Dear design office,

We fit out monitoring equipment for a water authority that surveys one reservoir and the harbour below it. Today two people do this from a rowing boat. We need a small autonomous electric catamaran to carry the instruments on a set route. We need one boat, and expect no more than one a year.

It travels in a van and is launched by hand. Please keep it within 1,600 mm long, 900 mm wide and 1,650 mm high with everything fitted, and under 36 kg without payload. It must float in 300 mm of water when loaded. Allow 3 g for waves and for being set down on concrete.

The payload is a 5 kg probe or sonar, lowered between the hulls, which needs a clear width of 250 mm there. We want 1.3 m/s at cruise, and 1.25 hours at cruise with a fifth of the charge left. It must turn on the spot and stop without drifting on.

We supply a stereo camera, 175 x 43 x 30 mm, with two M3 threads 36 mm apart in its underside. It looks ahead from at least 500 mm above the water. We also supply two satellite antennas, 66 mm across, each with two M3 threads 56 mm apart. They give the heading, so they must stand at least 1.2 m apart.

The boat works in fresh and salt water, spray, and full sun at 35 °C. With one hole in a hull it must still bring the payload home, and fully swamped it must not sink. A person alongside must be able to cut the thrust by hand, and one ashore by radio; losing the radio link must cut it too. Weed is common, so a propeller must be changeable on the bank with hand tools.

We understand that you have machining, sheet metal, welding, plastics forming and moulding, casting, printing, woodwork and electronics in house or at regular suppliers.

Kind regards

# The design

**Floating 37 kg in 300 mm of water**

I budget 28 kg for the boat ready to run, but a tally piece by piece comes nearer 32 kg. I size everything for 32 kg plus the 5 kg payload. In fresh water, where it floats deepest, each hull must then displace 37 / 2 = 18.5 litres.

A hull 1,440 mm long with a flat bottom 120 mm wide has about 0.13 m² of bottom. This grows to 0.26 m² at a chine 92 mm higher. The mean, 0.19 m² x 0.092 m, is 17.5 litres, so the loaded boat floats close to its chine. The deck lies 222 mm above the keel and leaves about 130 mm of freeboard. The hull centres are 530 mm apart and each hull is 240 mm wide, which leaves 290 mm for the probe.

For one boat, an injection or rotational mould is out of proportion. Welded aluminium at 2 mm weighs 5.4 kg/m², against 3.2 for 3 mm ASA, or about 3.5 kg more for the two shells. A printed hull would have glued joints below the water. I form each shell from ASA sheet over a plug that lies keel up. The shells have no hand, so one plug serves both. Forming asks for a shape that lets go of the plug: the sides flare by 3.2° above the chine and by 30° below it, and the keel edges are rounded.

Deck, frames and clamps are ASA too, so that they expand alike in the sun and can be bonded bare. Two closed frames part each hull into three compartments, at 572 and 1,007 mm from the transom. Three ring frames stiffen the rest. Frames stand 50 mm from the legs' centres, beside 9 mm backing pads, so leg loads cross only a few millimetres of deck to reach them. The aft legs have a frame on their forward side only. Slots under the clamps set each frame at its station. Each hull also holds 16 litres of closed-cell foam of about 35 kg/m³, sawn to bevelled blocks.

**Thrusters that are meant to flood**

Rudders steer poorly at survey speed and add two more joints under water. Two fixed thrusters, one under each hull, steer by unequal thrust. At 40 N each, one ahead and one astern, they turn the boat with 2 x 40 x 0.265 = 21 N m.

A motor inside the hull needs a shaft seal below the waterline, and weed and sand wear it. I flood the motor instead. Its stator and magnets are sealed in epoxy, and water cools them and lubricates two plastic bushes. The cable rises through a bonded trunk, open to the sea, to a gland on the deck more than 100 mm above the loaded waterline. No cable seal of the hull lies under water.

The propeller is 76 mm across in a 78 mm duct. The 360 KV motor drives it directly with 0.47 N m at 3,500 rpm, which is 172 W at the shaft. An ideal open disc of that size, less the hub, would give 57 N, so I count on 40 N. The motor is rated at 0.5 N m, and the controller holds it to 23 A, or 0.6 N m. On a freshly charged pack full throttle takes 0.56 N m, so that is for short bursts only, which the autopilot must be set to limit.

Base, duct, nose cone, bracket and propellers are sintered in PA12: they have vanes, pockets and hollow cones, and there are two of each at most. Can, shaft and collar are turned from 316 stainless steel. All the thrust on one bush flange is 40 N on 53 mm², or 0.75 MPa, at 1.4 m/s. Their product, 1.1 MPa m/s, is more than such a bush takes dry, so it relies on the water, and its wear needs a test.

A skeg ahead of each thruster reaches 118 mm below the keel, 8.5 mm lower than the duct. Ashore the boat stands on its skegs and on the fore ends of its keels.

**A dry box between the hulls**

The electronics need a plate of 314 x 546 mm. A hull 240 mm wide can't take that, and splitting it between two hulls doubles the sealed connections. One case, 366 x 596 x 174.5 mm, sits on the frame 148 mm above the deck. It is folded from 1.52 mm aluminium 5052 and bonded. Its 0.77 m² sheds the 60 W inside at about 12 K while a fan stirs the air, so that heat needs no opening for cooling air.

The frame could be welded tube, but each instrument would then need its own bracket and hole. I use 20 x 20 mm slotted aluminium profile, sawn, drilled and mostly anodised, so that sensors and payload clamp anywhere. The bar that carries the payload is the aft case beam, 510 mm long. The payload at its middle gives 49 N x 510 / 4 = 6.3 N m, and its half of a 6.6 kg case adds 1.9. At 3 g that is 24 N m on a section modulus of 700 mm³, or 35 MPa, a fifth of the 170 MPa at which 6063-T6 yields. Each case beam is held by one M5 screw at either end, so gussets at the stern and corner plates on the gantry resist racking.

Six printed ASA feet hold the legs. The gantry lifts the camera, and the satellite antennas stand on posts at port bow and starboard stern, which is close to the longest diagonal that the decks offer.

**Two circuits and two ways to stop**

One 14.8 V, 15 Ah pack lies low in each hull and feeds the thruster on its own side. Through diodes, both packs feed the electronics. One contactor opens for the button and a second for the radio. Each has one pole in either thruster's circuit, so either contactor stops both thrusters. The radio contactor must be held on, and drops out when the link is lost. Packs, motors, controllers, computers, glands and connectors are bought. Motor leads end in 30 A plugs on the case's aft wall, and sensor leads follow the frame.

**Building it, and clearing weed**

Frames and clamps are slotted together on the bench and bonded into the open shell with trunk and foam. The deck then comes down on a flat land all round. The aluminium frame is built separately and joins the hulls at six sockets, with one M5 cross bolt each. The case follows, then the instruments.

To change a propeller, unplug its motor at the case, slacken the deck gland, undo two keel bolts and let the thruster down. Four screws free the bracket, which slides up the cable. Four more free the duct, which comes off aft, and two release the propeller.

**Against the brief**

- Length, width, height: met at 1,448, 780 and 1,461 mm, against 1,600, 900 and 1,650. An antenna's ground plate overhangs the starboard stern by 8 mm aft and 10 mm sideways.
- Mass: met at 28 kg as budgeted and at 32 kg by the tally, against 36; to be weighed.
- Depth of water: met by estimate. Keel draught of about 95 mm, 12 mm of stern trim at the skeg and the skeg's 118 mm make about 225 mm of the 300.
- Payload and its room: met, 5 kg and 290 mm where 250 is asked. It hangs well aft and trims the boat about 1.6° by the stern, which leaves about 110 mm of freeboard there.
- 3 g: met in the payload's beam by calculation; the rest of the frame and the screwed, bonded and printed joints are to be tested. The skegs, which take the blow on concrete, must be worked out first.
- Endurance: to be tested. 444 Wh x 0.8 / 280 W = 1.27 hours, which leaves almost no margin on the 280 W that I allow for cruise, and none once the packs age. Unless cruise proves to draw less, they must be larger.
- Speed: to be tested. I expect 1.5 to 2 m/s.
- Turning on the spot and stopping: reverse thrust does both; to be tested.
- Camera height: met, about 640 mm above the water for 500. Antenna spacing: met, 1.38 m for 1.2.
- One hole: by estimate the loaded boat heels 5° and keeps its deck dry; to be tested, as is whether it still drives home with a flooded hold.
- Fully swamped: met by estimate; to be tested. With no foam under the forward hatches, foam and solid parts would lift about 37 kg. That floats the empty boat, but by the heavier tally leaves no margin with the payload on. More foam in the aft holds would take the room of battery and cables, so a block 157 mm long under each forward hatch adds 4 litres, and leaves the drain plug ahead of it within reach. That makes 37 + 2 x 4 = 45 kg of lift against 32 + 5 + 0.3 = 37.3 kg, the added blocks included. How far the stern then hangs down is not worked out; that must be done before release, and is to be tested too. This is the weakest point.
- Spray and heat: 35 + 12 = 47 °C in the case before the sun warms it; to be tested. The sun's share, there and on the packs in the black hulls, must be worked out, and may call for white decks and lid.
- Salt water: not shown. Stainless screws bear on aluminium all over the frame, and need an insulating paste that is not specified yet.
- Stop by hand: met by the circuit, with no software in it. Stop by radio and on a lost link: these pass through the safety board's controller, and are to be tested.
- Propeller change with hand tools: met, with twelve screws.
- One boat a year: met. The forming plug is the only large tool.

design.py (build123d, millimetres) builds the pieces and their assembly, and ends with product, the parts list, where each made piece names the folder of its shop programs. Its other words: bodies: what moves as one, the first standing still; joins: how the copies of a body hold; joints: a tree, each at 0 in the pose drawn; holds_by: the pair that keeps a setting, or hand, or load; flexible: thin and springy; stops: copies that meet at the end of a range; cables: drawn only; order: each copy with the way it comes from, and how far; show: about six seconds of the product at work; yearly: how many are made in a year; spec: the ratings, loads, sizes and flows of such a product; drives: what moves each axis; tools: tool points with their payload; balances: it walks, flies, swims or balances. Part 1 of 4:

FILE: design.py
"""An autonomous electric catamaran. x to starboard, y forward from the transoms, z up."""

import functools
import math

from build123d import *


CLEAR = {3: 3.4, 4: 4.5, 5: 5.5, 6: 6.6}  # clearance holes of the metric screws
PITCH = {3: 0.5, 4: 0.7, 5: 0.8, 6: 1}
ON_FLOOR = (Align.CENTER, Align.CENTER, Align.MIN)
PORT, STARBOARD = SIDES = (-1, 1)
UP, DOWN, FORE, AFT, RIGHT, LEFT = (0, 0, 1), (0, 0, -1), (0, 1, 0), (0, -1, 0), (1, 0, 0), (-1, 0, 0)

# Hulls
HULL_X, HULL_L, HULL_W = 265, 1440, 240
DECK_Z, CHINE_Z = 340, 210
KEEL_Z = 118
SKIN, DECK_T, FRAME_T, BACKING_T = 3, 4, 3, 9
RIM_Z, BILGE_Z = DECK_Z - DECK_T, KEEL_Z + SKIN
SHOULDER_Y, STEM_R, QUARTER_R, KEEL_R = 750, 9, 10, 6
LINES = [(KEEL_Z, 60, 12, 1200), (CHINE_Z, 113, 7, 1335), (RIM_Z, HULL_W / 2, 0, HULL_L)]  # height, half breadth, transom, stem
BOND, DECK_BOND = 0.15, 0.1  # lines of methacrylate adhesive, on bare faces
AFT_Y, MID_Y, GANTRY_Y = LEGS_Y = (190, 625, 1060)
DECK_PAD, POST_PAD, TEE_HOLE = 92, 46, 8
PAD_ROOM = 4  # between a pad and a frame: the deck comes down on flat lands only, and can be slid in its wet adhesive
BAY = DECK_PAD / 2 + PAD_ROOM  # the frames stand beside the pads and take the legs' loads
MID_FRAMES_Y, BOW_FRAME_Y = (AFT_Y + BAY, MID_Y + BAY), GANTRY_Y + BAY  # ring frames
BULKHEAD_Y, FORE_FRAME_Y = MID_Y - BAY - FRAME_T, GANTRY_Y - BAY - FRAME_T  # two closed frames make three compartments
FRAME_WEB, LIMBER_R, AIR_HOLE, AIR_AT = 26, 8, 14, (-30, 304)
CLAMP_W, CLAMP_H, CLAMP_Y, BREASTHOOK = 12, 10, (30, SHOULDER_Y), 70
HALVING_W, HALVING_H, LEAD_IN = FRAME_T + 2 * BOND, 3, 0.8  # slots under the clamps set each frame at its station
FORE_CLAMP_END = BOW_FRAME_Y + 10
MID_FOAM = [(48, BILGE_Z), (106, CHINE_Z), (106, 266)]  # half breadth and height; bilge water passes beside it
BOW_FOAM = [(40, 150), (64, 212), (78, 314)]  # half breadth and height
BAY_FOAM_L = 2 * BAY - 1
FORWARD_FOAM_L = 157  # on the midship foam's section: 4 litres under the forward hatch, and the drain plug stays within reach
WING_X, WING_Z, WING_TOP = 52, 135, 282  # the wing blocks leave the middle to the battery and the cables
STERN_FOAM_Y, HOLD_FOAM_Y = (20, MID_FRAMES_Y[0] - 1), (MID_FRAMES_Y[0] + FRAME_T + 1, BULKHEAD_Y - 1)
SKEG_Y, SKEG_FLANGE, SKEG_ROOT, SKEG_HEEL, SKEG_FILLET = 232, (52, 160, 4), (16, 130), (12, 44), 6  # the boat stands ashore on its skegs
HATCH_Y, HATCH_W, HATCH_L, HATCH_R = (395, 825), 200, 250, 14
COAMING_W, COAMING_H, COAMING_LAND, COVER_T = 20, 13, 12, 1.52
SEAL_T, SEAL_GAP = 3, 2  # sponge seal, free and squeezed; seals and pads are drawn free
HATCH_SCREWS = [(s * (HATCH_W - COAMING_LAND) / 2, y) for s in SIDES for y in (-105, -35, 35, 105)] + [(0, s * (HATCH_L - COAMING_LAND) / 2) for s in SIDES]
PACK_GLAND, MOTOR_GLAND, CHARGE_AT = DECK_GLANDS = [(-88, 42), (-22, 62), (-80, 630)]
LEAK_GLAND = (-4, 30)
PACK, PACK_Y, TRAY_WALL, TRAY_FLOOR, TRAY_H = (76, 145, 70), HATCH_Y[0], 2.5, 6, 26  # in the aft holds, for a trim under 2 degrees
STRAP_W, STRAP_T, STRAP_Y = 20, 1.5, 40
LEAK_Y, VENT_AT = (285, 865), (80, 630)  # a leak probe under each hatch, the forward one ahead of the foam
# The bow has no hatch: its drain plug and its probe screw into the foot of the fore frame, and are reached through the forward hatch
DRAIN_PAD, DRAIN_PAD_T, DRAIN_AT, DRAIN_D, DRAIN_REACH = (70, 38), 18, (-14, 140), 25, 14
PROBE_AT, PROBE_D, PROBE_BODY, PROBE_REACH = (19, 133), 12, 18, DRAIN_PAD_T + FRAME_T
BOW_PORTS = [(DRAIN_AT, DRAIN_D), (PROBE_AT, PROBE_D)]

# Thrusters, along their own z, which points aft from the base's front face
THRUSTER_Y, THRUSTER_Z = 150, 57
HUB_R, HUB_WALL, BASE_L, WEB = 21, 2.5, 15, (3, 7)
TUBE_D, SHOULDER_D, TUBE_END, BUSH_D, SHAFT_D = 11, 14, 35, 7, 5
STATOR_D, STACK, SLOTS, POLES, MAGNET_T = 28, (19, 33), 12, 14, 2
END_PLAY = 0.2  # at each bush: the wet nylon base grows by 0.1
BUSH_PLAY = 0.08  # on the diameter; the wet bush closes by under 0.01
FLANGE_Z, WASHER_T = TUBE_END + 1, 1
CAN_D, CAN_BORE, CAN_STEP, CAN, CAN_FLOOR = 37, 35, 33, (16, 42), FLANGE_Z + END_PLAY + WASHER_T
SPIGOT_D, CAN_HOLE, FLUSH_D = 4, 3.97, 4
COLLAR_D, COLLAR_L, COLLAR_BORE, COLLAR_ROOM = 12, 6, 5.03, 15
WASHER_Z = WEB[0] - 2 - END_PLAY
SET_Z = WASHER_Z - COLLAR_L / 2
SHAFT_NOSE, GROOVE_D, GROOVE_W, BREAK = -7, 4.2, 3.2, 0.3
PROP_R, PROP_PITCH, BLADES, BLADE_Z, PROP_END, PROP_SCREW_R = 38, 85, 3, 31, 2, 10
DUCT_BORE, DUCT_R, DUCT, TAIL = 39, 48.5, (8, 55), (45.5, 90)
ARM_FOOT_R, ARM_FOOT_W, ARM_FOOT, ARM_SCREW_Z, ARM_SEAT_R = 44.5, 8, (9.5, 21), 15, 46.5
ARMS = range(45, 360, 90)  # slanted, so that a driver reaches all four screws under the keel
BOOT_D, BOOT_SEAT_R, MOTOR_CORD, PACK_CORD = 11, 29, 8.5, 11.5  # 3 x 2.5 mm2 and 2 x 6 mm2
NOSE_L, NOSE_BARREL, NOSE_SCREW_R, NOSE_SEAT, LEAD_Z, LEAD_R, LEAD_HOLE = 54, 33, 14, 25, -23, 12.5, 7.5
# The cable is spliced and potted in a horn of the base, above the collar, so that nose cone, collar, rotor and bushes come off and no wire is touched
HORN_W, HORN_FLOOR, HORN_PLAY, SPLICE_W, SPLICE, TURRET_D, INLET_Z = 22, 8, 0.3, 17, (9.5, 17), 16, -6
PAD_PITCH, PAD_Z = 19, 33.5  # four M3 inserts on 19 mm centres
BRACKET_W, BRACKET_L, BRACKET_T, BRACKET_END, BRACKET_Y, BRACKET_BOLT = 54, 196, 10, 7, 132, 84
PAD_R = KEEL_Z - BRACKET_T - THRUSTER_Z
KEEL_PAD = (70, 2 * (MID_FRAMES_Y[0] - BOND - BRACKET_Y))  # it reaches the first frame

# The thruster's cable rises through a bonded trunk that is open to the sea, so that no seal lies under water
TRUNK_Y, TRUNK_D, TRUNK_WALL, TRUNK_R, TRUNK_BEND, TRUNK_MOUTH = THRUSTER_Y - LEAD_Z, 25, 2, 60, 45, 16
TRUNK_HEAD_D, TRUNK_HEAD_H, TRUNK_SOCKET, TRUNK_PLAY, TRUNK_SLACK, TRUNK_LEAD = 32, 26, 12, 0.2, 2, 2
HEAD_RIM_D, HEAD_RIM_T, EYE_D, STAY_X, STAY_W = 36, 1, 42, -29, 16  # the head seats in an eye on an arm of the stern clamp, and so clocks the trunk
TRUNK_H = RIM_Z - TRUNK_HEAD_H + TRUNK_SOCKET - BILGE_Z
TRUNK_OFFSET = math.dist((0, TRUNK_Y), MOTOR_GLAND)
TRUNK_SLANT = (TRUNK_OFFSET - 2 * TRUNK_R * (1 - math.cos(math.radians(TRUNK_BEND)))) / math.sin(math.radians(TRUNK_BEND))
TRUNK_END = (TRUNK_H - 2 * TRUNK_R * math.sin(math.radians(TRUNK_BEND)) - TRUNK_SLANT * math.cos(math.radians(TRUNK_BEND))) / 2

# Frame: 20 x 20 profile, slot 6
BAR, SLOT, LIP, SLOT_W, SLOT_DEPTH, CORE_D, TAP_DEPTH = 20, 6.2, 1.8, 12, 6.1, 4.2, 15
RAIL_Z, TOP_BAR_Z, BEAMS_Y = 468, 778, (285, 815)
FRAME_TOP = RAIL_Z + BAR / 2
FOOT_W, FOOT_H, FLANGE_W, FLANGE_T, FOOT_PITCH, FOOT_BOLT_H = 34, 68, 66, 6, 50, 45
FOOT_DRAIN, FOOT_GUTTER = 12, (5, 2)  # the leg's slots and core drain through the socket's floor and out under the flange
FOOT_HOLES = [(i * FOOT_PITCH / 2, j * FOOT_PITCH / 2) for i in SIDES for j in SIDES]
LEG_Z = DECK_Z + FLANGE_T
RAIL_Y = AFT_Y + BAR / 2
BEAM_L = 2 * HULL_X - BAR
PROFILES = {  # length, cross holes for a foot's bolt or a hex key (place, direction), tapped ends
    "aft_leg": (FRAME_TOP - LEG_Z, [(FOOT_BOLT_H - FLANGE_T, RIGHT), (RAIL_Z - LEG_Z, FORE), (RAIL_Z - LEG_Z, RIGHT)], ()),
    "middle_leg": (FRAME_TOP - BAR - LEG_Z, [(FOOT_BOLT_H - FLANGE_T, RIGHT)], (1,)),
    "gantry_post": (TOP_BAR_Z + BAR / 2 - LEG_Z, [(FOOT_BOLT_H - FLANGE_T, RIGHT), (RAIL_Z - LEG_Z, FORE), (TOP_BAR_Z - LEG_Z, RIGHT)], ()),
    "rail": (GANTRY_Y - AFT_Y - BAR, [*((y - RAIL_Y, RIGHT) for y in BEAMS_Y), (MID_Y - RAIL_Y, FORE)], (0, 1)),
    "crossbeam": (BEAM_L, [], (0, 1)),
}
PLATE_T, GUSSET_W, GUSSET_H, ALONG = 3.04, 76, 68, (22, 44)  # ALONG: screws from the corner, along each bar
KNEE, KNEE_T, KNEE_HOLE = 28, 3, 18
GUSSET_Y = AFT_Y - BAR / 2 - PLATE_T

# Case: sealed. The fan stirs its air, and 0.77 m2 of aluminium sheds the 60 W inside at 12 K, about 50 C in summer sun
CASE_W, CASE_L, CASE_H, CASE_Y, CASE_T, CASE_RIM = 366, 596, 174.5, 550, 1.52, 23
PAD_D, PAD_FREE, PAD_T, SLEEVE_D, CASE_BOLT_X = 28, 12, 10, 10, 140  # a sleeve in each rubber pad takes the bolt's load
CASE_Z = FRAME_TOP + PAD_T
LID_PLAY, LID_H, SEAM = 1, 28, 0.2
LID_SEAL_W, LID_SEAL_T, LID_GAP, LID_SEAL_IN = 6, 5, 3.5, 15.5  # sponge seal, free and squeezed, and how far in it lies
LID_W, LID_L = (v + 2 * (LID_PLAY + CASE_T) for v in (CASE_W, CASE_L))
LID_TOP = CASE_Z + CASE_H + LID_GAP + CASE_T
CATCH_X, CATCH_W, CATCH_H, CATCH_T, CATCH_REACH = 143, 40, 24, 3, 21
LID_SCREW_IN, SIDE_SCREW_Y, LID_NUT_D, LID_HOLE = 10, 100, 7, 6.6  # eight upright screws, outside the seal, draw the lid onto their nuts' heads
CATCH_SCREWS = [(i * CATCH_X, j * (CASE_L / 2 - LID_SCREW_IN)) for j in SIDES for i in SIDES]
SIDE_SCREWS = [(i * (CASE_W / 2 - LID_SCREW_IN), j * SIDE_SCREW_Y) for j in SIDES for i in SIDES]
STRIP_W, STRIP_T, STRIP_L = 15.875, 1.5, 146
ENTRY_Z = 548
SENSOR_GLAND_Y, BLUE_Y, BREATHER_Y = 747, 482, 365  # port wall
STOP_PLUG_X, POWER_X, POWER_Z = -126, 151, (518, 554)  # aft wall
POWER_THREAD, POWER_FLANGE, POWER_NOSE, POWER_RING = 21, 28, (24, 22), (30, 10, 34)  # power connector of shell size 21: M21 x 1 in the wall, M24 x 1.5 coupling
OUTLET, OUTLET_X, OUTLET_Z, OUTLET_SCREWS, HOOD_WALL = (42, 88, 26), 112, 551, (30, 60), 2.4
LIGHT_GLAND_Y, LIGHT_GLAND_Z = 310, 580  # starboard wall
SWITCH_Y, FAN_Y, FAN_Z, LINK_GLAND_Y = 520, 690, 575, 790  # starboard wall
SWITCH_D, SWITCH_REACH = 40, 40
FAN_S, FAN_T, FAN_PITCH, FAN_BORE, FAN_HUB = 80, 25, 71.5, 76.4, 35  # 80 mm fan
FAN_GAP, BLIND_D = 20, 7.1  # on blind standoffs, it stands off the wall and draws its air along it
FLOOR_GLAND_X = 110
DOME_AT, WHIP_AT = (0, 785), (148, 287)
GLAND_PLAY, FINE_PITCH, CLINCH_HOLE, STANDOFF_D, STANDOFF_H = 0.3, 1.5, 5.4, 4.2, 8
PLATE_SCREW_X = 122  # the equipment plate has blind standoffs of its own, so that each case bolt seals on the floor
CASE_BOLTS, PLATE_SCREWS = ([(s * x, y) for y in BEAMS_Y for s in SIDES] for x in (CASE_BOLT_X, PLATE_SCREW_X))
BONDED_SEALS, BONDED_T, BONDED_LIP = {4: (4.9, 6.2, 8.6), 5: (5.7, 7.4, 10)}, 1, 0.15  # bores of lip and ring, and outside; under the heads in case and stop box
FAN_SCREWS = [(i * FAN_PITCH / 2, j * FAN_PITCH / 2) for i in SIDES for j in SIDES]
HOOD_SCREWS = [(i * OUTLET_SCREWS[0] / 2, j * OUTLET_SCREWS[1] / 2) for i in SIDES for j in SIDES]
WALL_HOLES = {  # place along the wall, height, diameter
    LEFT: [(SENSOR_GLAND_Y, ENTRY_Z, 25 + GLAND_PLAY), (BLUE_Y, ENTRY_Z, 16 + GLAND_PLAY), (BREATHER_Y, ENTRY_Z, 12 + GLAND_PLAY)],
    RIGHT: [(LIGHT_GLAND_Y, LIGHT_GLAND_Z, 25 + GLAND_PLAY), (LINK_GLAND_Y, ENTRY_Z, 16 + GLAND_PLAY), (SWITCH_Y, FAN_Z, SWITCH_D + GLAND_PLAY),
            *((FAN_Y + u, FAN_Z + v, BLIND_D) for u, v in FAN_SCREWS)],
    AFT: [(STOP_PLUG_X, ENTRY_Z, 16 + GLAND_PLAY), (0, ENTRY_Z, 16 + GLAND_PLAY), *((POWER_X, z, POWER_THREAD + GLAND_PLAY) for z in POWER_Z),
          (OUTLET_X, OUTLET_Z, 12 + GLAND_PLAY), *((OUTLET_X + u, OUTLET_Z + v, CLEAR[3]) for u, v in HOOD_SCREWS)],
    FORE: [],
}

# Equipment plate and what stands on it
DECKPLATE_W, DECKPLATE_L, DECKPLATE_T, DECKPLATE_H, DECKPLATE_GAP, PASS_D = 314, 546, 1.52, 12, 12, 34
DECKPLATE_Z = CASE_Z + CASE_T + DECKPLATE_GAP
GEAR_Z = DECKPLATE_Z + DECKPLATE_T
EAR_T, PCB_T = 3, 1.6
EARED = {  # places, width, length, height, screws apart
    "Speed controller": ([(35, 335), (85, 335)], 30, 60, 16, 72),
    "Converter": ([(-30, 335), (-95, 335)], 46, 60, 22, 72),
    "Contactor": ([(90, 445), (30, 445)], 40, 40, 56, 54),
    "Fuse block": ([(62, 548)], 50, 102, 24, 114),
    "Power module": ([(-62, 660), (62, 660)], 24, 40, 12, 52),
    "Diode module": ([(-10, 445)], 24, 40, 20, 52),
    "Bus bar": ([(18, 545)], 18, 80, 14, 92),
}
BOARDS = {  # place, width, length, screws across and along
    "Vision computer": ((65, 745), 100, 80, 86, 58),
    "Navigation computer": ((-45, 765), 56, 85, 49, 58),
    "Satellite receiver": ((0, 655), 70, 50, 62, 42),
    "Safety board": ((-85, 450), 100, 70, 90, 60),
}
AUTOPILOT_AT, RECEIVER_AT, NETWORK_AT = (-40, 560), (-110, 545), (-118, 720)
CASE_LEAK_AT = (-60, 300)  # on the floor, under the plate
EAR_SCREWS = [(x, y + s * apart / 2) for places, *_, apart in EARED.values() for x, y in places for s in SIDES]
BOARD_SCREWS = [(x + i * u / 2, y + j * v / 2) for (x, y), _, _, u, v in BOARDS.values() for i in SIDES for j in SIDES]
BOARD_Z = DECKPLATE_Z + STANDOFF_H
TERMINALS = {"supply": (-33, -28), "button": (-20.5, -28), "button coil": (-8, -28), "radio coil": (4.5, -28), "status": (24, -28),
             "lamps": (24, 28), "leaks": (-4, 28), "receiver": (-28, 28)}

# Camera, antennas, light and stop button
CAMERA, CAMERA_X, CAMERA_Z, BASELINE, CAMERA_SCREWS = (175, 43, 30), 20, 834, 120, 36
PEDESTAL_W, PEDESTAL_T, PEDESTAL_DROP, STEM_W, PEDESTAL_SCREWS, SHELF_T = 30, 11, 30, 16, 14, 5
BAR_FACE_Y = GANTRY_Y - BAR / 2
CAMERA_Y = BAR_FACE_Y - PEDESTAL_T / 2
MAST_X, MAST_RAKE, MAST_D, MAST_PLATE, MAST_SCREWS, U_BOLTS_Z = 198, 4, 30, (100, 64), 76, (-22, 18)
MAST_BASE, SLEEVE_END, RADOME_END, RADOME_D = (-34, 24), 84, 672, 22
U_SPAN, U_LEG, N_THREAD = MAST_D + 4, 27, 15.9  # N connector, 5/8-24
POSTS_AT, POST_TURN = {PORT: (0, 1285), STARBOARD: (80, 42)}, {PORT: 0, STARBOARD: 180}  # the cable holes face amidships
POST_D, POST_H, POST_FLANGE, POST_FLANGE_T, POST_SCREW_R, POST_CABLE_H = 45, 88, 66, 4, 11.5, 60
GROUND_D, GNSS_H, GNSS_SCREW_R = 100, 56, 28
POLE_D, POLE_WALL, POLE_Y, POLE_Z, POLE_L = 19.05, 1.5, 155, 413, 222
HOLDER_W, HOLDER_T, HOLDER_RIB, HOLDER_RING, LUG_OUT, LUG_W = 26, 8, (5, 18), 29, 19, 14
HOLDER_FLANGE, HOLDER_NECK, HOLDER_SLIT = (88, 6), (25, 52), 2  # diameter and thickness; diameter and height over the rail's axis
HOLDER_SLEEVE_D = 7  # the holder's screws also clamp the gusset to its leg, through steel sleeves
LIGHT_D, LIGHT_Z, LIGHT_BASE_H, TIER_H, LIGHT_CAP_H = 50, 613, 33, 62, 14
STOP_A, STOP_BASE_H, STOP_H, STOP_WALL, STOP_FIX, STOP_RISE, STOP_TRAVEL, STOP_ENTRY_H = 68, 27, 50, 2.5, (40, 54), 33, 5, 14
STOP_AT = (-HULL_X + STOP_FIX[0] / 2, AFT_Y + STOP_FIX[1] / 2, FRAME_TOP)
GLANDS = {"M12": (12, 15, 21, 7, 8), "M16": (16, 19, 23, 9, 8), "M20": (20, 25, 27, 13, 8), "M25": (25, 30, 27, 18, 10),  # thread, spanner, height, bore, reach
          "deck": (20, 26, 48, 14, 13), "long M16": (16, 19, 23, 9, 13)}
NUT_T, NUT_AF = 5, {12: 17, 16: 22, 20: 26, 21: 26, 25: 32, 40: 50}
CLIPS_X, CLIP_CORD, CLIP_W, CLIP_T, CLIP_REACH, CLIP_BEND, CLIP_HOLE = (-55, 152), 4, 10, 1.2, 10, 1, 4.4  # P-clips on the aft beam's top and on its aft face
CLIP_H = 2 * CLIP_T + 0.2
TIES_X, TIES_Z, TIE_W, TIE_T, TIE_HEAD, CAMERA_CORD, CAMERA_RUN = (-198, -136), (560, 712), 3.6, 1.2, (6.4, 6.2, 4.6), 4.5, 13  # ties of the camera's lead on the gantry
PAIRED_CORES = [(4, 4.5), (-4, 4.5)]  # place and size of the holes in a seal for two cables


def facing(point, way, across=None):
    """The place of a part whose own z points along way."""
    return Location(Plane(point, x_dir=across or (FORE if way[0] else RIGHT), z_dir=way))


def rod(d, start, end, mode=Mode.ADD, at=(0, 0)):
    """A round feature along z in the part that is being built."""
    with Locations((*at, min(start, end))):
        Cylinder(d / 2, abs(end - start), align=ON_FLOOR, mode=mode)


def turned(*points):
    """A solid of revolution about z from (radius, z) corners."""
    with BuildPart(mode=Mode.PRIVATE) as part:
        with BuildSketch(Plane.XZ):
            Polygon(*points, align=None)
        revolve(axis=Axis.Z)
    return part.part


# ---------------------------------------------------------------- hulls


def waterline(z, half, transom, stem, inset=0):
    """The hull's outline at one height: square stern, straight sides, two arcs to a round stem."""
    nose, corner = STEM_R - inset, QUARTER_R - inset
    run = stem - nose - SHOULDER_Y
    radius = (run**2 + half**2 - nose**2) / (2 * (half - nose))
    turn, cut = math.asin(run / (radius - nose)), corner * (1 - math.sqrt(0.5))
    with BuildLine(mode=Mode.PRIVATE) as line:
        Line((corner - half, transom, z), (half - corner, transom, z))
        for s in SIDES:
            ThreePointArc((s * (half - corner), transom, z), (s * (half - cut), transom + cut, z), (s * half, transom + corner, z))
            Line((s * half, transom + corner, z), (s * half, SHOULDER_Y, z))
            ThreePointArc((s * half, SHOULDER_Y, z), (s * (half - radius + radius * math.cos(turn / 2)), SHOULDER_Y + radius * math.sin(turn / 2), z),
                          (s * nose * math.cos(turn), stem - nose + nose * math.sin(turn), z))
        ThreePointArc((-nose * math.cos(turn), stem - nose + nose * math.sin(turn), z), (0, stem, z), (nose * math.cos(turn), stem - nose + nose * math.sin(turn), z))
    return line.wire()


def hull_row(z, inset=0):
    """Half breadth, transom and stem at a height, moved in square to the panel by inset."""
    low, high = LINES[:2] if z < CHINE_Z else LINES[1:]
    slopes = [(b - a) / (high[0] - low[0]) for a, b in zip(low[1:], high[1:])]
    return [a + k * (z - low[0]) + way * inset * math.hypot(1, k) for a, k, way in zip(low[1:], slopes, (-1, 1, -1))]


@functools.cache
def hull_room(top=RIM_Z + 2, radius=KEEL_R - SKIN):
    """The inside of the shell, which is also the shape of its plug."""
    room = Solid.make_loft([waterline(z, *hull_row(z, SKIN), SKIN) for z in (BILGE_Z, CHINE_Z + 1, top)], ruled=True)
    return room.fillet(radius, room.edges().group_by(Axis.Z)[0]) if radius else room


def make_hull_shell():
    with BuildPart() as shell:
        add(Solid.make_loft([waterline(z, *hull_row(z)) for z in (KEEL_Z, CHINE_Z, RIM_Z - DECK_BOND)], ruled=True))
        fillet(shell.edges().group_by(Axis.Z)[0], KEEL_R)
        add(hull_room(), mode=Mode.SUBTRACT)
        for y, d in KEEL_HOLES:
            rod(d, KEEL_Z - 1, BILGE_Z + 1, Mode.SUBTRACT, (0, y))
    return shell.part


KEEL_HOLES = [*((BRACKET_Y + s * BRACKET_BOLT, CLEAR[6]) for s in SIDES), (TRUNK_Y, TRUNK_MOUTH)]


def post_screws(side):
    x, y = POSTS_AT[side]
    return [(x + POST_SCREW_R * math.cos(math.radians(a)), y + POST_SCREW_R * math.sin(math.radians(a))) for a in range(90 + POST_TURN[side], 450 + POST_TURN[side], 120)]


def make_deck(side):
    edge = Face(waterline(0, *hull_row(RIM_Z)))
    with BuildPart() as deck:
        with BuildSketch():
            add(edge)
            with Locations(*[(0, y) for y in HATCH_Y]):
                RectangleRounded(HATCH_W - 2 * COAMING_W, HATCH_L - 2 * COAMING_W, 6, mode=Mode.SUBTRACT)
            with Locations(*[(u, y + v) for y in LEGS_Y for u, v in FOOT_HOLES], *post_screws(side)):
                Circle(CLEAR[6] / 2, mode=Mode.SUBTRACT)
            with Locations(*DECK_GLANDS):
                Circle((GLANDS["deck"][0] + GLAND_PLAY) / 2, mode=Mode.SUBTRACT)
            with Locations(LEAK_GLAND):
                Circle((16 + GLAND_PLAY) / 2, mode=Mode.SUBTRACT)
            with Locations(VENT_AT):
                Circle((12 + GLAND_PLAY) / 2, mode=Mode.SUBTRACT)
        extrude(amount=DECK_T, dir=UP)
    return deck.part


def make_port_deck():
    return make_deck(PORT)


def make_starboard_deck():
    return make_deck(STARBOARD)


CLAMP_X, CLAMP_Z = hull_row(RIM_Z, SKIN)[0] - 0.1, RIM_Z - CLAMP_H


@functools.cache
def clamp_room():
    """What lies inside the land on which the deck is bonded."""
    return Solid.extrude(Face(waterline(CLAMP_Z, CLAMP_X - CLAMP_W, SKIN + CLAMP_W, HULL_L - BREASTHOOK, SKIN)), (0, 0, CLAMP_H))


def breadth(y, z, room=None):
    """Half the room inside the shell, or inside the clamps."""
    return max(p.X for p, _ in (room or hull_room(radius=0)).find_intersection_points(Axis((0, y, z), RIGHT)))


def make_hull_frame(y, closed, ports=()):
    """A frame whose y is the height in the boat. A ring frame has a window and a limber hole in each bilge corner;
    a closed one has a hole for air and leads, 100 above the waterline, and its ports are plugged."""
    face = y + FRAME_T
    steps = 1 if y < SHOULDER_Y else 4  # forward, the panels are slightly hollow
    levels = [low + (high - low) * k / steps for low, high in ((BILGE_Z + 0.01, CHINE_Z + 1), (CHINE_Z + 1, RIM_Z)) for k in range(steps)]
    edge = [(round(breadth(face, z) - BOND, 2), round(z, 1)) for z in (*levels, RIM_Z)]
    opening = [(round(breadth(face, z)) - FRAME_WEB, z) for z in (BILGE_Z + 1.5 * FRAME_WEB, CHINE_Z + 6, RIM_Z - FRAME_WEB)]
    notch = round(breadth(face, RIM_Z - 1, clamp_room()) - BOND, 2)
    with BuildSketch() as window:
        Polygon(*opening, *[(-u, v) for u, v in reversed(opening)], align=None)
        fillet(window.vertices(), 10)
    with BuildPart() as frame:
        with BuildSketch() as plate:
            Polygon(*edge, *[(-u, v) for u, v in reversed(edge)], align=None)
            if closed:
                fillet(plate.vertices().group_by(Axis.Y)[0], KEEL_R - SKIN + 0.5)
                with Locations(AIR_AT):
                    Circle(AIR_HOLE / 2, mode=Mode.SUBTRACT)
                for at, d in ports:
                    with Locations(at):
                        Circle((d + GLAND_PLAY) / 2, mode=Mode.SUBTRACT)
            else:
                add(window.sketch, mode=Mode.SUBTRACT)
                with Locations(*[(s * edge[0][0], BILGE_Z) for s in SIDES]):
                    Circle(LIMBER_R, mode=Mode.SUBTRACT)
            with Locations(*[(s * (notch + CLAMP_W), RIM_Z) for s in SIDES]):  # halved with the clamps
                Rectangle(2 * CLAMP_W, 2 * (CLAMP_H - HALVING_H + BOND), mode=Mode.SUBTRACT)
        extrude(amount=FRAME_T)
    return frame.part


def make_midship_frame():
    return make_hull_frame(MID_FRAMES_Y[0], closed=False)


def make_bulkhead():
    return make_hull_frame(BULKHEAD_Y, closed=True)


def make_fore_frame():
    return make_hull_frame(FORE_FRAME_Y, closed=True, ports=BOW_PORTS)


def make_bow_frame():
    return make_hull_frame(BOW_FRAME_Y, closed=False)


def make_drain_pad():
    """Bonded on the fore frame's foot; its y is the height in the boat."""
    with BuildPart() as pad:
        with BuildSketch():
            with Locations((0, BILGE_Z + BOND + DRAIN_PAD[1] / 2)):
                RectangleRounded(*DRAIN_PAD, 4)
        extrude(amount=DRAIN_PAD_T)
        for at, d in BOW_PORTS:
            rod(d, 0, DRAIN_PAD_T, Mode.SUBTRACT, at)  # M25 and M12 x 1.5
    return pad.part


def make_drain_plug():
    """Its O-ring lies under the head at z = 0."""
    with BuildPart() as plug:
        rod(DRAIN_D + 6, 0, 4)
        rod(DRAIN_D, -DRAIN_REACH, 0)
        with BuildSketch(Plane.XY.offset(4)):  # thumb grip
            SlotOverall(DRAIN_D + 3, 5, rotation=90)
        extrude(amount=12)
        rod(DRAIN_D - 6, -DRAIN_REACH, 0, Mode.SUBTRACT)
    return plug.part


def make_bow_probe():
    """Its O-ring lies under the hexagon at z = 0, and its two pins reach into the bow."""
    with BuildPart() as probe:
        hexagon(17, 0, 6)
        rod(PROBE_D - 2, 6, PROBE_BODY)
        rod(PROBE_D, -PROBE_REACH, 0)
        for s in SIDES:
            rod(2, -PROBE_REACH - 10, -PROBE_REACH, at=(s * 3, 0))
    return probe.part


CLAMP_SECTION = [(0, 0), (-CLAMP_W, 0), (-CLAMP_W, -CLAMP_H), (hull_row(CLAMP_Z)[0] - hull_row(RIM_Z)[0], -CLAMP_H)]  # bevelled to the flare
MID_FOAM_SECTION, BOW_FOAM_SECTION = ([*half, *[(-u, v) for u, v in reversed(half)]] for half in (MID_FOAM, BOW_FOAM))


SHEER_SLOTS = [y + FRAME_T / 2 - CLAMP_Y[0] for y in (MID_FRAMES_Y[0], BULKHEAD_Y, MID_FRAMES_Y[1])]  # from the aft end


def frame_slots(stations):
    """The slots of a clamp seen from the side, with their lead-ins; the clamp's underside is y = 0."""
    half = [(HALVING_W / 2 + LEAD_IN, 0), (HALVING_W / 2, LEAD_IN), (HALVING_W / 2, HALVING_H)]
    with BuildSketch(mode=Mode.PRIVATE) as slots:
        with Locations(*[(station, 0) for station in stations]):
            Polygon(*half, *[(-u, v) for u, v in reversed(half)], align=None)
    return slots.sketch


def make_left_sheer_clamp():
    with BuildPart() as clamp:
        with BuildSketch():
            Polygon(*CLAMP_SECTION, align=None)
        extrude(amount=CLAMP_Y[1] - CLAMP_Y[0])
        extrude(Plane((0, -CLAMP_H, 0), UP, LEFT) * frame_slots(SHEER_SLOTS), amount=CLAMP_W, both=True, mode=Mode.SUBTRACT)
    return clamp.part


def make_right_sheer_clamp():
    left = make_left_sheer_clamp()
    with BuildPart() as clamp:
        add(mirror(left, Plane.XY.offset((CLAMP_Y[1] - CLAMP_Y[0]) / 2), mode=Mode.PRIVATE))
    return clamp.part


def make_curved_clamp(start, end, side=0):
    """Carries the sheer clamps on round the ends, so that the deck is bonded on a land all round. Its outside follows the shell's flare, up to a blunt edge."""
    outside = Solid.make_loft([waterline(z, *hull_row(min(z, RIM_Z - 1), SKIN + BOND), SKIN + BOND) for z in (CHINE_Z + 1, RIM_Z - 1, RIM_Z + 2)], ruled=True)
    inside = clamp_room()
    with BuildPart() as clamp:
        with Locations((side * HULL_W / 2, (start + end) / 2, CLAMP_Z)):
            Box(HULL_W, end - start, CLAMP_H, align=ON_FLOOR)
        add(inside, mode=Mode.SUBTRACT)
        add(outside, mode=Mode.INTERSECT)
    return clamp.part


def trunk_head_outside(play=0):
    """A round plug with a countersunk rim, whose top is z = 0."""
    r, rim = TRUNK_HEAD_D / 2 + play, HEAD_RIM_D / 2 + play
    return turned((0, 0), (0, -TRUNK_HEAD_H), (r, -TRUNK_HEAD_H), (r, r - rim - HEAD_RIM_T), (rim, -HEAD_RIM_T), (rim, 0))


def make_stern_clamp():
    strip, seat = make_curved_clamp(0, CLAMP_Y[0] - BOND), trunk_head_outside(TRUNK_PLAY)
    root = SKIN + CLAMP_W / 2
    with BuildPart() as clamp:
        add(strip)
        with Locations((STAY_X, root, CLAMP_Z)):  # arm
            Box(STAY_W, MOTOR_GLAND[1] - root, CLAMP_H, align=(Align.CENTER, Align.MIN, Align.MIN))
        rod(EYE_D, CLAMP_Z, RIM_Z, at=MOTOR_GLAND)
        with Locations((*MOTOR_GLAND, RIM_Z)):
            add(seat, mode=Mode.SUBTRACT)
    return clamp.part


def make_fore_clamp(side):
    """Its length lies along x."""
    strip = make_curved_clamp(CLAMP_Y[1] + BOND, FORE_CLAMP_END, side)
    slots = frame_slots([y + FRAME_T / 2 for y in (FORE_FRAME_Y, BOW_FRAME_Y)])
    with BuildPart() as clamp:
        add(strip, rotation=(0, 0, -90))
        extrude(Plane((0, 0, CLAMP_Z), RIGHT, AFT) * slots, amount=HULL_W / 2, both=True, mode=Mode.SUBTRACT)
    return clamp.part


def make_left_fore_clamp():
    return make_fore_clamp(PORT)


def make_right_fore_clamp():
    return make_fore_clamp(STARBOARD)


def make_bow_clamp():
    return make_curved_clamp(FORE_CLAMP_END + BOND, HULL_L)


def make_post_pad():
    with BuildPart() as pad:
        with BuildSketch():
            Circle(POST_PAD / 2)
            with PolarLocations(POST_SCREW_R, 3, 90):
                Circle(TEE_HOLE / 2, mode=Mode.SUBTRACT)
        extrude(amount=BACKING_T)
    return pad.part


def make_deck_pad():
    with BuildPart() as pad:
        with BuildSketch():
            RectangleRounded(DECK_PAD, DECK_PAD, 8)
            with Locations(*FOOT_HOLES):
                Circle(TEE_HOLE / 2, mode=Mode.SUBTRACT)
        extrude(amount=BACKING_T)
    return pad.part


def make_keel_pad():
    with BuildPart() as pad:
        with BuildSketch():
            RectangleRounded(*KEEL_PAD, 8)
            with GridLocations(0, 2 * BRACKET_BOLT, 1, 2):
                Circle(TEE_HOLE / 2, mode=Mode.SUBTRACT)
            with Locations((0, TRUNK_Y - BRACKET_Y)):
                Circle(TRUNK_D / 2 + BOND, mode=Mode.SUBTRACT)
        extrude(amount=BACKING_T)
    return pad.part


def make_midship_foam():
    with BuildPart() as foam:
        with BuildSketch():
            Polygon(*MID_FOAM_SECTION, align=None)
        extrude(amount=BAY_FOAM_L)
    return foam.part


def make_forward_foam():
    with BuildPart() as foam:
        with BuildSketch():
            Polygon(*MID_FOAM_SECTION, align=None)
        extrude(amount=FORWARD_FOAM_L)
    return foam.part


def make_bow_foam():
    with BuildPart() as foam:
        with BuildSketch():
            Polygon(*BOW_FOAM_SECTION, align=None)
        extrude(amount=BAY_FOAM_L)
    return foam.part


def wing_section():
    """A block of foam that lies on the bilge panel."""
    low, chine = (round(breadth(MID_Y, z) - BOND, 2) for z in (WING_Z, CHINE_Z + 1))
    return [(WING_X, WING_Z), (low, WING_Z), (chine, CHINE_Z + 1), (chine, WING_TOP), (WING_X, WING_TOP)]


def make_wing_foam(span):
    section = wing_section()
    with BuildPart() as foam:
        with BuildSketch():
            Polygon(*section, align=None)
        extrude(amount=span[1] - span[0])
    return foam.part


def make_stern_foam():
    return make_wing_foam(STERN_FOAM_Y)


def make_hold_foam():
    return make_wing_foam(HOLD_FOAM_Y)


def trunk_corners():
    """Where the trunk's three straights meet; it rises along z and steps aside along x."""
    knee = TRUNK_END + TRUNK_R * math.tan(math.radians(TRUNK_BEND / 2))
    return [(0, 0, 0), (0, 0, knee), (TRUNK_OFFSET, 0, TRUNK_H - knee), (TRUNK_OFFSET, 0, TRUNK_H)]


def make_cable_trunk():
    with BuildPart() as trunk:
        with BuildLine():
            FilletPolyline(*trunk_corners(), radius=TRUNK_R)
        with BuildSketch():
            Circle(TRUNK_D / 2)
            Circle(TRUNK_D / 2 - TRUNK_WALL, mode=Mode.SUBTRACT)
        sweep()
        chamfer([end.outer_wire().edge() for end in trunk.faces().filter_by(Plane.XY)], LEAD_IN)
    return trunk.part


def make_trunk_head():
    """Bonded on the trunk and into the stern clamp's eye while the hull is open, with its top level with the clamps; the tube stops short of the socket's floor.
    The motor gland screws into it through the deck, and so locates the deck and draws it down on the head."""
    floor, r = TRUNK_SOCKET + TRUNK_SLACK - TRUNK_HEAD_H, TRUNK_D / 2 + TRUNK_PLAY
    with BuildPart() as head:
        add(trunk_head_outside())
        rod(GLANDS["deck"][0], floor, 0, Mode.SUBTRACT)  # M20 x 1.5
        add(turned((0, -TRUNK_HEAD_H), (r + TRUNK_LEAD, -TRUNK_HEAD_H), (r, TRUNK_LEAD - TRUNK_HEAD_H), (r, floor), (0, floor)), mode=Mode.SUBTRACT)
    return head.part


def make_skeg():
    """A raked fin ahead of the thruster, whose heel lies under the first frame and lower than the duct. Its flange is bonded to the keel at z = 0."""
    w, length, t = SKEG_FLANGE
    with BuildPart() as skeg:
        for z, y, (thick, chord) in ((-t, length / 2, SKEG_ROOT), (-KEEL_Z, SKEG_HEEL[1] / 2, SKEG_HEEL)):
            with BuildSketch(Plane.XY.offset(z)), Locations((0, y)):
                SlotOverall(chord, thick, rotation=90)
        loft()
        with BuildSketch(), Locations((0, length / 2)):
            SlotOverall(length, w, rotation=90)
        extrude(amount=-t)
        fillet(skeg.faces().filter_by(Plane.XY).sort_by(Axis.Z)[1].inner_wires()[0].edges(), SKEG_FILLET)
        fillet(skeg.faces().sort_by(Axis.Z)[0].edges(), 2)
    return skeg.part


def make_hatch_coaming():
    with BuildPart() as coaming:
        with BuildSketch():
            RectangleRounded(HATCH_W, HATCH_L, HATCH_R)
            RectangleRounded(HATCH_W - 2 * COAMING_W, HATCH_L - 2 * COAMING_W, 6, mode=Mode.SUBTRACT)
        extrude(amount=COAMING_H)
        with BuildSketch(Plane.XY.offset(COAMING_H)):  # rebate of the seal
            RectangleRounded(HATCH_W - 2 * COAMING_LAND, HATCH_L - 2 * COAMING_LAND, 8)
        extrude(amount=-SEAL_GAP, mode=Mode.SUBTRACT)
        with Locations(*[(x, y, COAMING_H) for x, y in HATCH_SCREWS]):
            Hole(2.5, 9.6)  # M4 heat-set inserts
    return coaming.part


def make_hatch_seal():
    with BuildPart() as seal:
        with BuildSketch():
            RectangleRounded(HATCH_W - 2 * COAMING_LAND - 1, HATCH_L - 2 * COAMING_LAND - 1, 7.5)
            RectangleRounded(HATCH_W - 2 * COAMING_W, HATCH_L - 2 * COAMING_W, 6, mode=Mode.SUBTRACT)
        extrude(amount=SEAL_T)
    return seal.part


def make_hatch_cover():
    with BuildPart() as cover:
        with BuildSketch():
            RectangleRounded(HATCH_W, HATCH_L, HATCH_R)
            with Locations(*HATCH_SCREWS):
                Circle(CLEAR[4] / 2, mode=Mode.SUBTRACT)
        extrude(amount=COVER_T)
    return cover.part


TRAY_W, TRAY_L = (v + 1 + 2 * TRAY_WALL for v in PACK[:2])


def make_battery_tray():
    with BuildPart() as tray:
        with BuildSketch():
            RectangleRounded(TRAY_W, TRAY_L, 5)
        extrude(amount=TRAY_H)
        with BuildSketch(Plane.XY.offset(TRAY_FLOOR)):
            RectangleRounded(PACK[0] + 1, PACK[1] + 1, 2.5)
        extrude(amount=TRAY_H, mode=Mode.SUBTRACT)
        with GridLocations(0, 2 * STRAP_Y, 1, 2):  # strap tunnels
            Box(TRAY_W, STRAP_W + 2, TRAY_FLOOR / 2, align=ON_FLOOR, mode=Mode.SUBTRACT)
    return tray.part


def make_battery_pack():
    with BuildPart() as pack:
        Box(*PACK, align=ON_FLOOR)
        fillet(pack.edges(), 4)
        with Locations((0, -PACK[1] / 2 + 14, PACK[2])):  # socket of the lead
            Box(22, 14, 8, align=ON_FLOOR)
    return pack.part


def make_battery_strap():
    inside = [(TRAY_W / 2, TRAY_FLOOR / 2), (TRAY_W / 2, TRAY_H), (PACK[0] / 2, TRAY_FLOOR + PACK[2])]
    with BuildPart() as strap:
        with BuildSketch(Plane.XZ):
            loop = Polygon(*inside, *[(-u, v) for u, v in reversed(inside)], align=None, mode=Mode.PRIVATE)
            add(offset(loop, STRAP_T, mode=Mode.PRIVATE))
            add(loop, mode=Mode.SUBTRACT)
        extrude(amount=STRAP_W / 2, both=True)
    return strap.part


def make_leak_sensor():
    with BuildPart() as sensor:
        Box(30, 44, PCB_T, align=ON_FLOOR)
        with Locations((0, -17, PCB_T)):
            Box(12, 8, 8, align=ON_FLOOR)
        with Locations((0, 5, PCB_T)), GridLocations(4, 0, 6, 1):  # sensing tracks
            Box(1.6, 28, 0.2, align=ON_FLOOR)
    return sensor.part


# ---------------------------------------------------------------- thrusters


def make_thruster_base():
    with BuildPart() as arm:
        for r, z, chord, thick in ((HUB_R - 1.5, BASE_L / 2, BASE_L - 0.6, 5), (DUCT_BORE + 1, ARM_SCREW_Z, 10, 5.6)):
            with BuildSketch(Plane((r, 0, z), UP, RIGHT)):
                SlotOverall(chord, thick)
        loft()
        with Locations((DUCT_BORE + 0.2, 0, ARM_FOOT[0])):
            Box(ARM_FOOT_R - DUCT_BORE - 0.2, ARM_FOOT_W, ARM_FOOT[1] - ARM_FOOT[0], align=(Align.MIN, Align.CENTER, Align.MIN))
        with Locations(facing((ARM_FOOT_R, 0, ARM_SCREW_Z), RIGHT)):
            Hole(1.15, 9)  # pilot of the duct screw
    with BuildPart() as horn:
        rod(2 * HUB_R, -NOSE_BARREL, WEB[0])
        with Locations((0, HORN_FLOOR, 0)):
            Box(HORN_W, HUB_R, 2 * NOSE_L, align=(Align.CENTER, Align.MIN, Align.CENTER), mode=Mode.INTERSECT)
        chamfer(horn.faces().sort_by(Axis.Z)[0].edges().filter_by(GeomType.LINE), 0.5)
        with Locations(facing((0, SPLICE[1], LEAD_Z), FORE)):  # the cable's jacket is potted in this turret, under its boot
            Cylinder(TURRET_D / 2, BOOT_SEAT_R - SPLICE[1], align=ON_FLOOR)
            Cylinder(BOOT_D / 2, BOOT_SEAT_R - SPLICE[1], align=ON_FLOOR, mode=Mode.SUBTRACT)
        with Locations((0, SPLICE[0], 0)):  # splice chamber, filled with resin from its open front
            Box(SPLICE_W, SPLICE[1] - SPLICE[0], NOSE_BARREL, align=(Align.CENTER, Align.MIN, Align.MAX), mode=Mode.SUBTRACT)
    with BuildPart() as base:
        rod(2 * HUB_R, 0, BASE_L)
        with PolarLocations(0, 4, ARMS[0]):
            add(arm.part)
        rod(2 * (HUB_R - HUB_WALL), 0, WEB[0], Mode.SUBTRACT)
        rod(2 * (HUB_R - HUB_WALL), WEB[1], BASE_L, Mode.SUBTRACT)
        rod(COLLAR_ROOM + 5, 0, WEB[0])  # keeps the phase wires off the collar
        rod(COLLAR_ROOM, 0, WEB[0], Mode.SUBTRACT)
        add(horn.part)
        rod(SHOULDER_D, WEB[1], STACK[0])
        add(turned((0, STACK[0]), (TUBE_D / 2, STACK[0]), (TUBE_D / 2, TUBE_END - BREAK), (TUBE_D / 2 - BREAK, TUBE_END), (0, TUBE_END)))
        rod(BUSH_D, 0, TUBE_END, Mode.SUBTRACT)  # reamed H7 for both bushes
        for s in SIDES:
            rod(10, 0, 10, at=(s * NOSE_SCREW_R, 0))
            rod(4, 0, 7.5, Mode.SUBTRACT, (s * NOSE_SCREW_R, 0))  # M3 heat-set inserts
            rod(LEAD_HOLE, 0, BASE_L, Mode.SUBTRACT, (0, s * LEAD_R))  # phase wires above, cooling water below
    return base.part


def make_nose_cone():
    """A loose fairing that no wire passes: it slides off the base's horn, and bares the collar in its flooded pocket."""
    low = LEAD_R + LEAD_HOLE / 2
    with BuildPart() as nose:
        with BuildSketch(Plane.XZ):
            with BuildLine():
                Polyline((0, -NOSE_L), (0, 0), (HUB_R, 0), (HUB_R, -NOSE_BARREL))
                Bezier((HUB_R, -NOSE_BARREL), (HUB_R, -NOSE_BARREL - 11), (9, -NOSE_L), (0, -NOSE_L))
            make_face()
        revolve(axis=Axis.Z)
        with BuildSketch():  # collar's pocket
            SlotOverall(2 * low, COLLAR_ROOM, rotation=90)
        extrude(amount=-NOSE_BARREL, mode=Mode.SUBTRACT)
        with Locations((0, HORN_FLOOR - HORN_PLAY, 0)):  # bed of the horn, open at the top
            Box(HORN_W + 2 * HORN_PLAY, HUB_R, NOSE_BARREL + HORN_PLAY, align=(Align.CENTER, Align.MIN, Align.MAX), mode=Mode.SUBTRACT)
        with Locations(facing((0, -HUB_R, INLET_Z), AFT)), GridLocations(4, 0, 3, 1):  # water inlets
            Hole(1, 10)
        for s in SIDES:
            rod(CLEAR[3], 0, -NOSE_L, Mode.SUBTRACT, (s * NOSE_SCREW_R, 0))
            rod(6.4, -NOSE_SEAT, -NOSE_L, Mode.SUBTRACT, (s * NOSE_SCREW_R, 0))
    return nose.part


def make_cable_boot():
    """Its shoulder lies on the base's turret at z = 0."""
    bore, r = MOTOR_CORD / 2, BOOT_D / 2
    with BuildPart() as boot:
        add(turned((bore, -3), (r, -3), (r, 0), (r + 1, 0), (r + 1, 4), (bore + 0.8, 16), (bore, 16)))
    return boot.part


PAD_SCREWS = [(i * PAD_PITCH / 2, PAD_Z + j * PAD_PITCH / 2) for i in SIDES for j in SIDES]


def make_duct():
    front, back = DUCT
    with BuildPart() as duct:
        with BuildSketch(Plane.XZ):  # foil section
            with BuildLine():
                Bezier((DUCT_BORE, 19), (DUCT_BORE, 13), (42.5, front), (45.5, front))
                RadiusArc((45.5, front), (DUCT_R, front + 3), -3)
                Line((DUCT_R, front + 3), (DUCT_R, 20))
                Bezier((DUCT_R, 20), (DUCT_R, 25), (46.5, 25), (46.5, 30))
                Line((46.5, 30), (46, back - 1.5))
                RadiusArc((46, back - 1.5), (44.5, back), -1.5)
                Bezier((44.5, back), (42, back), (DUCT_BORE, 48), (DUCT_BORE, 42))
                Line((DUCT_BORE, 42), (DUCT_BORE, 19))
            make_face()
            with BuildLine():  # hollow tail cone
                Bezier((HUB_R, TAIL[0]), (HUB_R, 66), (9, TAIL[1]), (0, TAIL[1]))
                Line((0, TAIL[1]), (0, TAIL[1] - 4))
                Bezier((0, TAIL[1] - 4), (7, TAIL[1] - 4), (HUB_R - HUB_WALL, 65), (HUB_R - HUB_WALL, TAIL[0]))
                Line((HUB_R - HUB_WALL, TAIL[0]), (HUB_R, TAIL[0]))
            make_face()
        revolve(axis=Axis.Z)
        for angle in range(0, 360, 90):  # vanes
            with BuildSketch(Plane((0, 0, TAIL[0] + 4.5), UP, RIGHT).rotated((0, 0, angle)).offset(HUB_R - 2)):
                SlotOverall(8, 2.6)
            extrude(amount=25)
        with BuildSketch(Plane((0, PAD_R, PAD_Z - 4), RIGHT, FORE)):  # mounting pad
            RectangleRounded(30, 39, 6)
        extrude(amount=-8.5)
        with Locations(*[facing((x, PAD_R, z), FORE) for x, z in PAD_SCREWS]):
            Hole(2, 7.5)  # M3 heat-set inserts
        with PolarLocations(0, 4, ARMS[0]):
            with Locations((DUCT_BORE - 2, 0, 0)):  # pockets of the arms
                Box(ARM_FOOT_R + 0.1 - DUCT_BORE + 2, ARM_FOOT_W + 0.5, ARM_FOOT[1], align=(Align.MIN, Align.CENTER, Align.MIN), mode=Mode.SUBTRACT)
            with Locations(facing((PAD_R + 1, 0, ARM_SCREW_Z), RIGHT)):
                CounterBoreHole(1.6, 3.1, PAD_R + 1 - ARM_SEAT_R, 10)
    return duct.part

def make_right_propeller():
    with BuildPart() as blade:
        for r, chord, thick in ((15, 20, 3), (27, 29, 2.2), (PROP_R + 1, 34, 1.6)):
            lean = math.atan(PROP_PITCH / (2 * math.pi * max(r, HUB_R)))
            with BuildSketch(Plane((r, 0, BLADE_Z), (0, math.cos(lean), math.sin(lean)), RIGHT)):
                SlotOverall(chord, thick)
        loft()
        rod(2 * PROP_R, *CAN, Mode.INTERSECT)
    with BuildPart() as propeller:
        rod(2 * HUB_R, CAN[0], CAN[1] + PROP_END)
        with PolarLocations(0, BLADES):
            add(blade.part)
        bore = CAN_D / 2 + 0.15  # slips over the rotor can
        add(turned((0, CAN[0]), (bore + 0.5, CAN[0]), (bore, CAN[0] + 0.5), (bore, CAN[1]), (0, CAN[1])), mode=Mode.SUBTRACT)
        rod(6, CAN[1], CAN[1] + PROP_END, Mode.SUBTRACT)
        for s in SIDES:
            rod(CLEAR[3], CAN[1], CAN[1] + PROP_END, Mode.SUBTRACT, (s * PROP_SCREW_R, 0))
            rod(FLUSH_D + 0.5, CAN[1], CAN[1] + PROP_END, Mode.SUBTRACT, (0, s * PROP_SCREW_R))
    return propeller.part


def make_left_propeller():
    right = make_right_propeller()
    with BuildPart() as propeller:
        add(mirror(right, Plane.XZ, mode=Mode.PRIVATE))
    return propeller.part


def make_rotor_can():
    with BuildPart() as can:
        rod(CAN_D, *CAN)
        rod(CAN_BORE, CAN[0], STACK[1], Mode.SUBTRACT)  # the magnet ring stops on this step
        rod(CAN_STEP, CAN[0], CAN_FLOOR, Mode.SUBTRACT)
        steps = can.edges().filter_by(GeomType.CIRCLE).group_by(Axis.Z)
        fillet([steps[1].sort_by(SortBy.RADIUS)[-1], *steps[2]], 0.4)
        rod(CAN_HOLE, *CAN, Mode.SUBTRACT)  # 0.03 tight on the shaft's knurled spigot
        ends = can.edges().filter_by(GeomType.CIRCLE).group_by(Axis.Z)
        chamfer(ends[0] + ends[-1], BREAK)
        for s in SIDES:
            rod(3, CAN_FLOOR, CAN[1], Mode.SUBTRACT, (s * PROP_SCREW_R, 0))  # M3
            rod(FLUSH_D, CAN_FLOOR, CAN[1], Mode.SUBTRACT, (0, s * PROP_SCREW_R))  # water cools the thrust face and carries silt out
    return can.part


def make_rotor_shaft():
    with BuildPart() as shaft:
        rod(SHAFT_D, SHAFT_NOSE, CAN_FLOOR)
        rod(SPIGOT_D, CAN_FLOOR, CAN[1])  # pressed into the can up to the shoulder
        ends = shaft.edges().filter_by(GeomType.CIRCLE).group_by(Axis.Z)
        chamfer(ends[0] + ends[-1], BREAK)
        rod(SHAFT_D + 1, SET_Z - GROOVE_W / 2, SET_Z + GROOVE_W / 2, Mode.SUBTRACT)
        rod(GROOVE_D, SET_Z - GROOVE_W / 2, SET_Z + GROOVE_W / 2)  # the collar's set screw stands in this groove
    return shaft.part


def make_shaft_collar():
    with BuildPart() as collar:
        rod(COLLAR_D, 0, COLLAR_L)
        chamfer(collar.edges().filter_by(GeomType.CIRCLE), BREAK)
        rod(COLLAR_BORE, 0, COLLAR_L, Mode.SUBTRACT)
        with Locations(facing((COLLAR_D / 2, 0, COLLAR_L / 2), RIGHT)):
            Hole(1.5, COLLAR_D / 2)  # M3
    return collar.part


def make_stator():
    with BuildPart() as stator:
        with BuildSketch(Plane.XY.offset(STACK[0])):
            Circle(STATOR_D / 2)
            with PolarLocations(STATOR_D / 2, SLOTS, 180 / SLOTS):
                Rectangle(3, 1.6, mode=Mode.SUBTRACT)
            Circle(TUBE_D / 2 + 0.05, mode=Mode.SUBTRACT)
        extrude(amount=STACK[1] - STACK[0])
        with BuildSketch(Plane.XY.offset(STACK[0] - 2)), PolarLocations(10, SLOTS):  # coils
            RectangleRounded(4.4, 3.6, 1)
        extrude(amount=STACK[1] - STACK[0] + 4)
    return stator.part


def make_magnet_ring():
    """The magnets in their steel flux ring, sealed in epoxy as one."""
    bore = STATOR_D / 2 + 0.5
    with BuildPart() as ring:
        with BuildSketch(Plane.XY.offset(STACK[0])):
            Circle(CAN_BORE / 2 - 0.03)
            Circle(bore, mode=Mode.SUBTRACT)
            with PolarLocations(bore, POLES):
                Rectangle(MAGNET_T, 1.2, mode=Mode.SUBTRACT)
        extrude(amount=STACK[1] - STACK[0])
        chamfer(ring.faces().sort_by(Axis.Z)[-1].outer_wire().edges(), 0.5)
    return ring.part


def make_flanged_bush():
    """5 x 7 x 5, with the bore that it has when pressed in."""
    r = (SHAFT_D + BUSH_PLAY) / 2
    with BuildPart() as bush:
        add(turned((r, -4), (BUSH_D / 2 - 0.3, -4), (BUSH_D / 2, -3.5), (BUSH_D / 2, 0), (5.5, 0), (5.5, 1), (r + 0.3, 1), (r, 0.7)))
    return bush.part


def make_thruster_bracket():
    half = BRACKET_L / 2
    with BuildPart() as bracket:
        with BuildSketch():
            Ellipse(BRACKET_W / 2, half)
        extrude(amount=-BRACKET_T)
        with BuildSketch(Plane.YZ):  # thinner toward both ends
            Polygon((-half, 0), (-half, 1 - BRACKET_END), (-40, -BRACKET_T), (55, -BRACKET_T), (half, 1 - BRACKET_END), (half, 0), align=None)
        extrude(amount=BRACKET_W, both=True, mode=Mode.INTERSECT)
        for s in SIDES:  # countersunk M6 into the keel
            with Locations((0, s * BRACKET_BOLT, -BRACKET_END)):
                add(turned((0, -4), (6.8, -4), (6.8, -0.08), (CLEAR[6] / 2, 3.42), (CLEAR[6] / 2, 8), (0, 8)), mode=Mode.SUBTRACT)
        with Locations(*[(x, THRUSTER_Y - z - BRACKET_Y, -0.3) for x, z in PAD_SCREWS]):  # countersunk M3 into the duct
            add(turned((0, 1), (3.45, 1), (3.45, 0.09), (CLEAR[3] / 2, -1.66), (CLEAR[3] / 2, -11), (0, -11)), mode=Mode.SUBTRACT)
        rod(TRUNK_MOUTH, -BRACKET_T, 0, Mode.SUBTRACT, (0, TRUNK_Y - BRACKET_Y))  # the cable runs free, so that the thruster can be let down for service
    return bracket.part


# ---------------------------------------------------------------- frame


def profile_section():
    face, floor = BAR / 2, BAR / 2 - SLOT_DEPTH
    half = [(face + 1, SLOT / 2), (face - LIP, SLOT / 2), (face - LIP, SLOT_W / 2), (SLOT_W / 2 + 1, SLOT_W / 2), (floor, floor - 1)]
    with BuildSketch(mode=Mode.PRIVATE) as section:
        RectangleRounded(BAR, BAR, 1.5)
        with PolarLocations(0, 4):
            Polygon(*half, *[(u, -v) for u, v in reversed(half)], align=None, mode=Mode.SUBTRACT)
        Circle(CORE_D / 2, mode=Mode.SUBTRACT)
    return section.sketch


def make_profile(name):
    length, holes, tapped = PROFILES[name]
    section = profile_section()
    with BuildPart() as bar:
        extrude(section, amount=length)
        for z, way in holes:
            with Locations(facing((0, 0, z), way)):
                Cylinder(CLEAR[5] / 2, BAR, mode=Mode.SUBTRACT)
        for end in tapped:
            rod(5, end * length, end * length + (1 - 2 * end) * TAP_DEPTH, Mode.SUBTRACT)  # M5
    return bar.part


def make_aft_leg():
    return make_profile("aft_leg")


def make_middle_leg():
    return make_profile("middle_leg")


def make_gantry_post():
    return make_profile("gantry_post")


def make_rail():
    return make_profile("rail")


def make_crossbeam():
    return make_profile("crossbeam")


def make_foot():
    socket = BAR + 0.4
    with BuildPart() as foot:
        with BuildSketch():
            RectangleRounded(FLANGE_W, FLANGE_W, 8)
            with Locations(*FOOT_HOLES):
                Circle(CLEAR[6] / 2, mode=Mode.SUBTRACT)
        extrude(amount=FLANGE_T)
        with BuildSketch():
            RectangleRounded(FOOT_W, FOOT_W, 4)
        extrude(amount=FOOT_H)
        for plane, rise in ((Plane.XZ, 34), (Plane.YZ, 56)):  # ribs
            with BuildSketch(plane):
                Polygon((1 - FLANGE_W / 2, FLANGE_T), (FLANGE_W / 2 - 1, FLANGE_T), (FOOT_W / 2, rise), (-FOOT_W / 2, rise), align=None)
            extrude(amount=3, both=True)
        with BuildSketch(Plane.XY.offset(FLANGE_T)):
            RectangleRounded(socket, socket, 1)
        extrude(amount=FOOT_H, mode=Mode.SUBTRACT)
        chamfer(foot.faces().sort_by(Axis.Z)[-1].inner_wires()[0].edges(), 0.8)
        with Locations(facing((0, 0, FOOT_BOLT_H), RIGHT)):
            Cylinder(CLEAR[5] / 2, FOOT_W, mode=Mode.SUBTRACT)
        rod(FOOT_DRAIN, 0, FLANGE_T, Mode.SUBTRACT)
        Box(FOOT_GUTTER[0], FLANGE_W, FOOT_GUTTER[1], align=ON_FLOOR, mode=Mode.SUBTRACT)
    return foot.part


CORNER_SCREWS = [(a, 0) for a in ALONG] + [(0, -a) for a in ALONG]


def make_gusset():
    """The origin is where the leg's and the crossbeam's centrelines meet."""
    e = BAR / 2
    with BuildPart() as gusset:
        with BuildSketch() as plate:
            Polygon((-e, e), (-e, e - GUSSET_H), (e + 4, e - GUSSET_H), (GUSSET_W - e, -e - 2), (GUSSET_W - e, e), align=None)
            fillet(plate.vertices(), 2)
            with Locations((0, 0), *CORNER_SCREWS):
                Circle(CLEAR[5] / 2, mode=Mode.SUBTRACT)
        extrude(amount=PLATE_T / 2, both=True)
    return gusset.part


def make_corner_plate():
    e, end = BAR / 2, GUSSET_H - BAR / 2
    with BuildPart() as corner:
        with BuildSketch() as plate:
            Polygon((-e, e), (-e, -end), (e, -end), (e, -e), (end, -e), (end, e), align=None)
            fillet(plate.vertices(), 2)
            with Locations(*CORNER_SCREWS):
                Circle(CLEAR[5] / 2, mode=Mode.SUBTRACT)
        extrude(amount=PLATE_T / 2, both=True)
    return corner.part
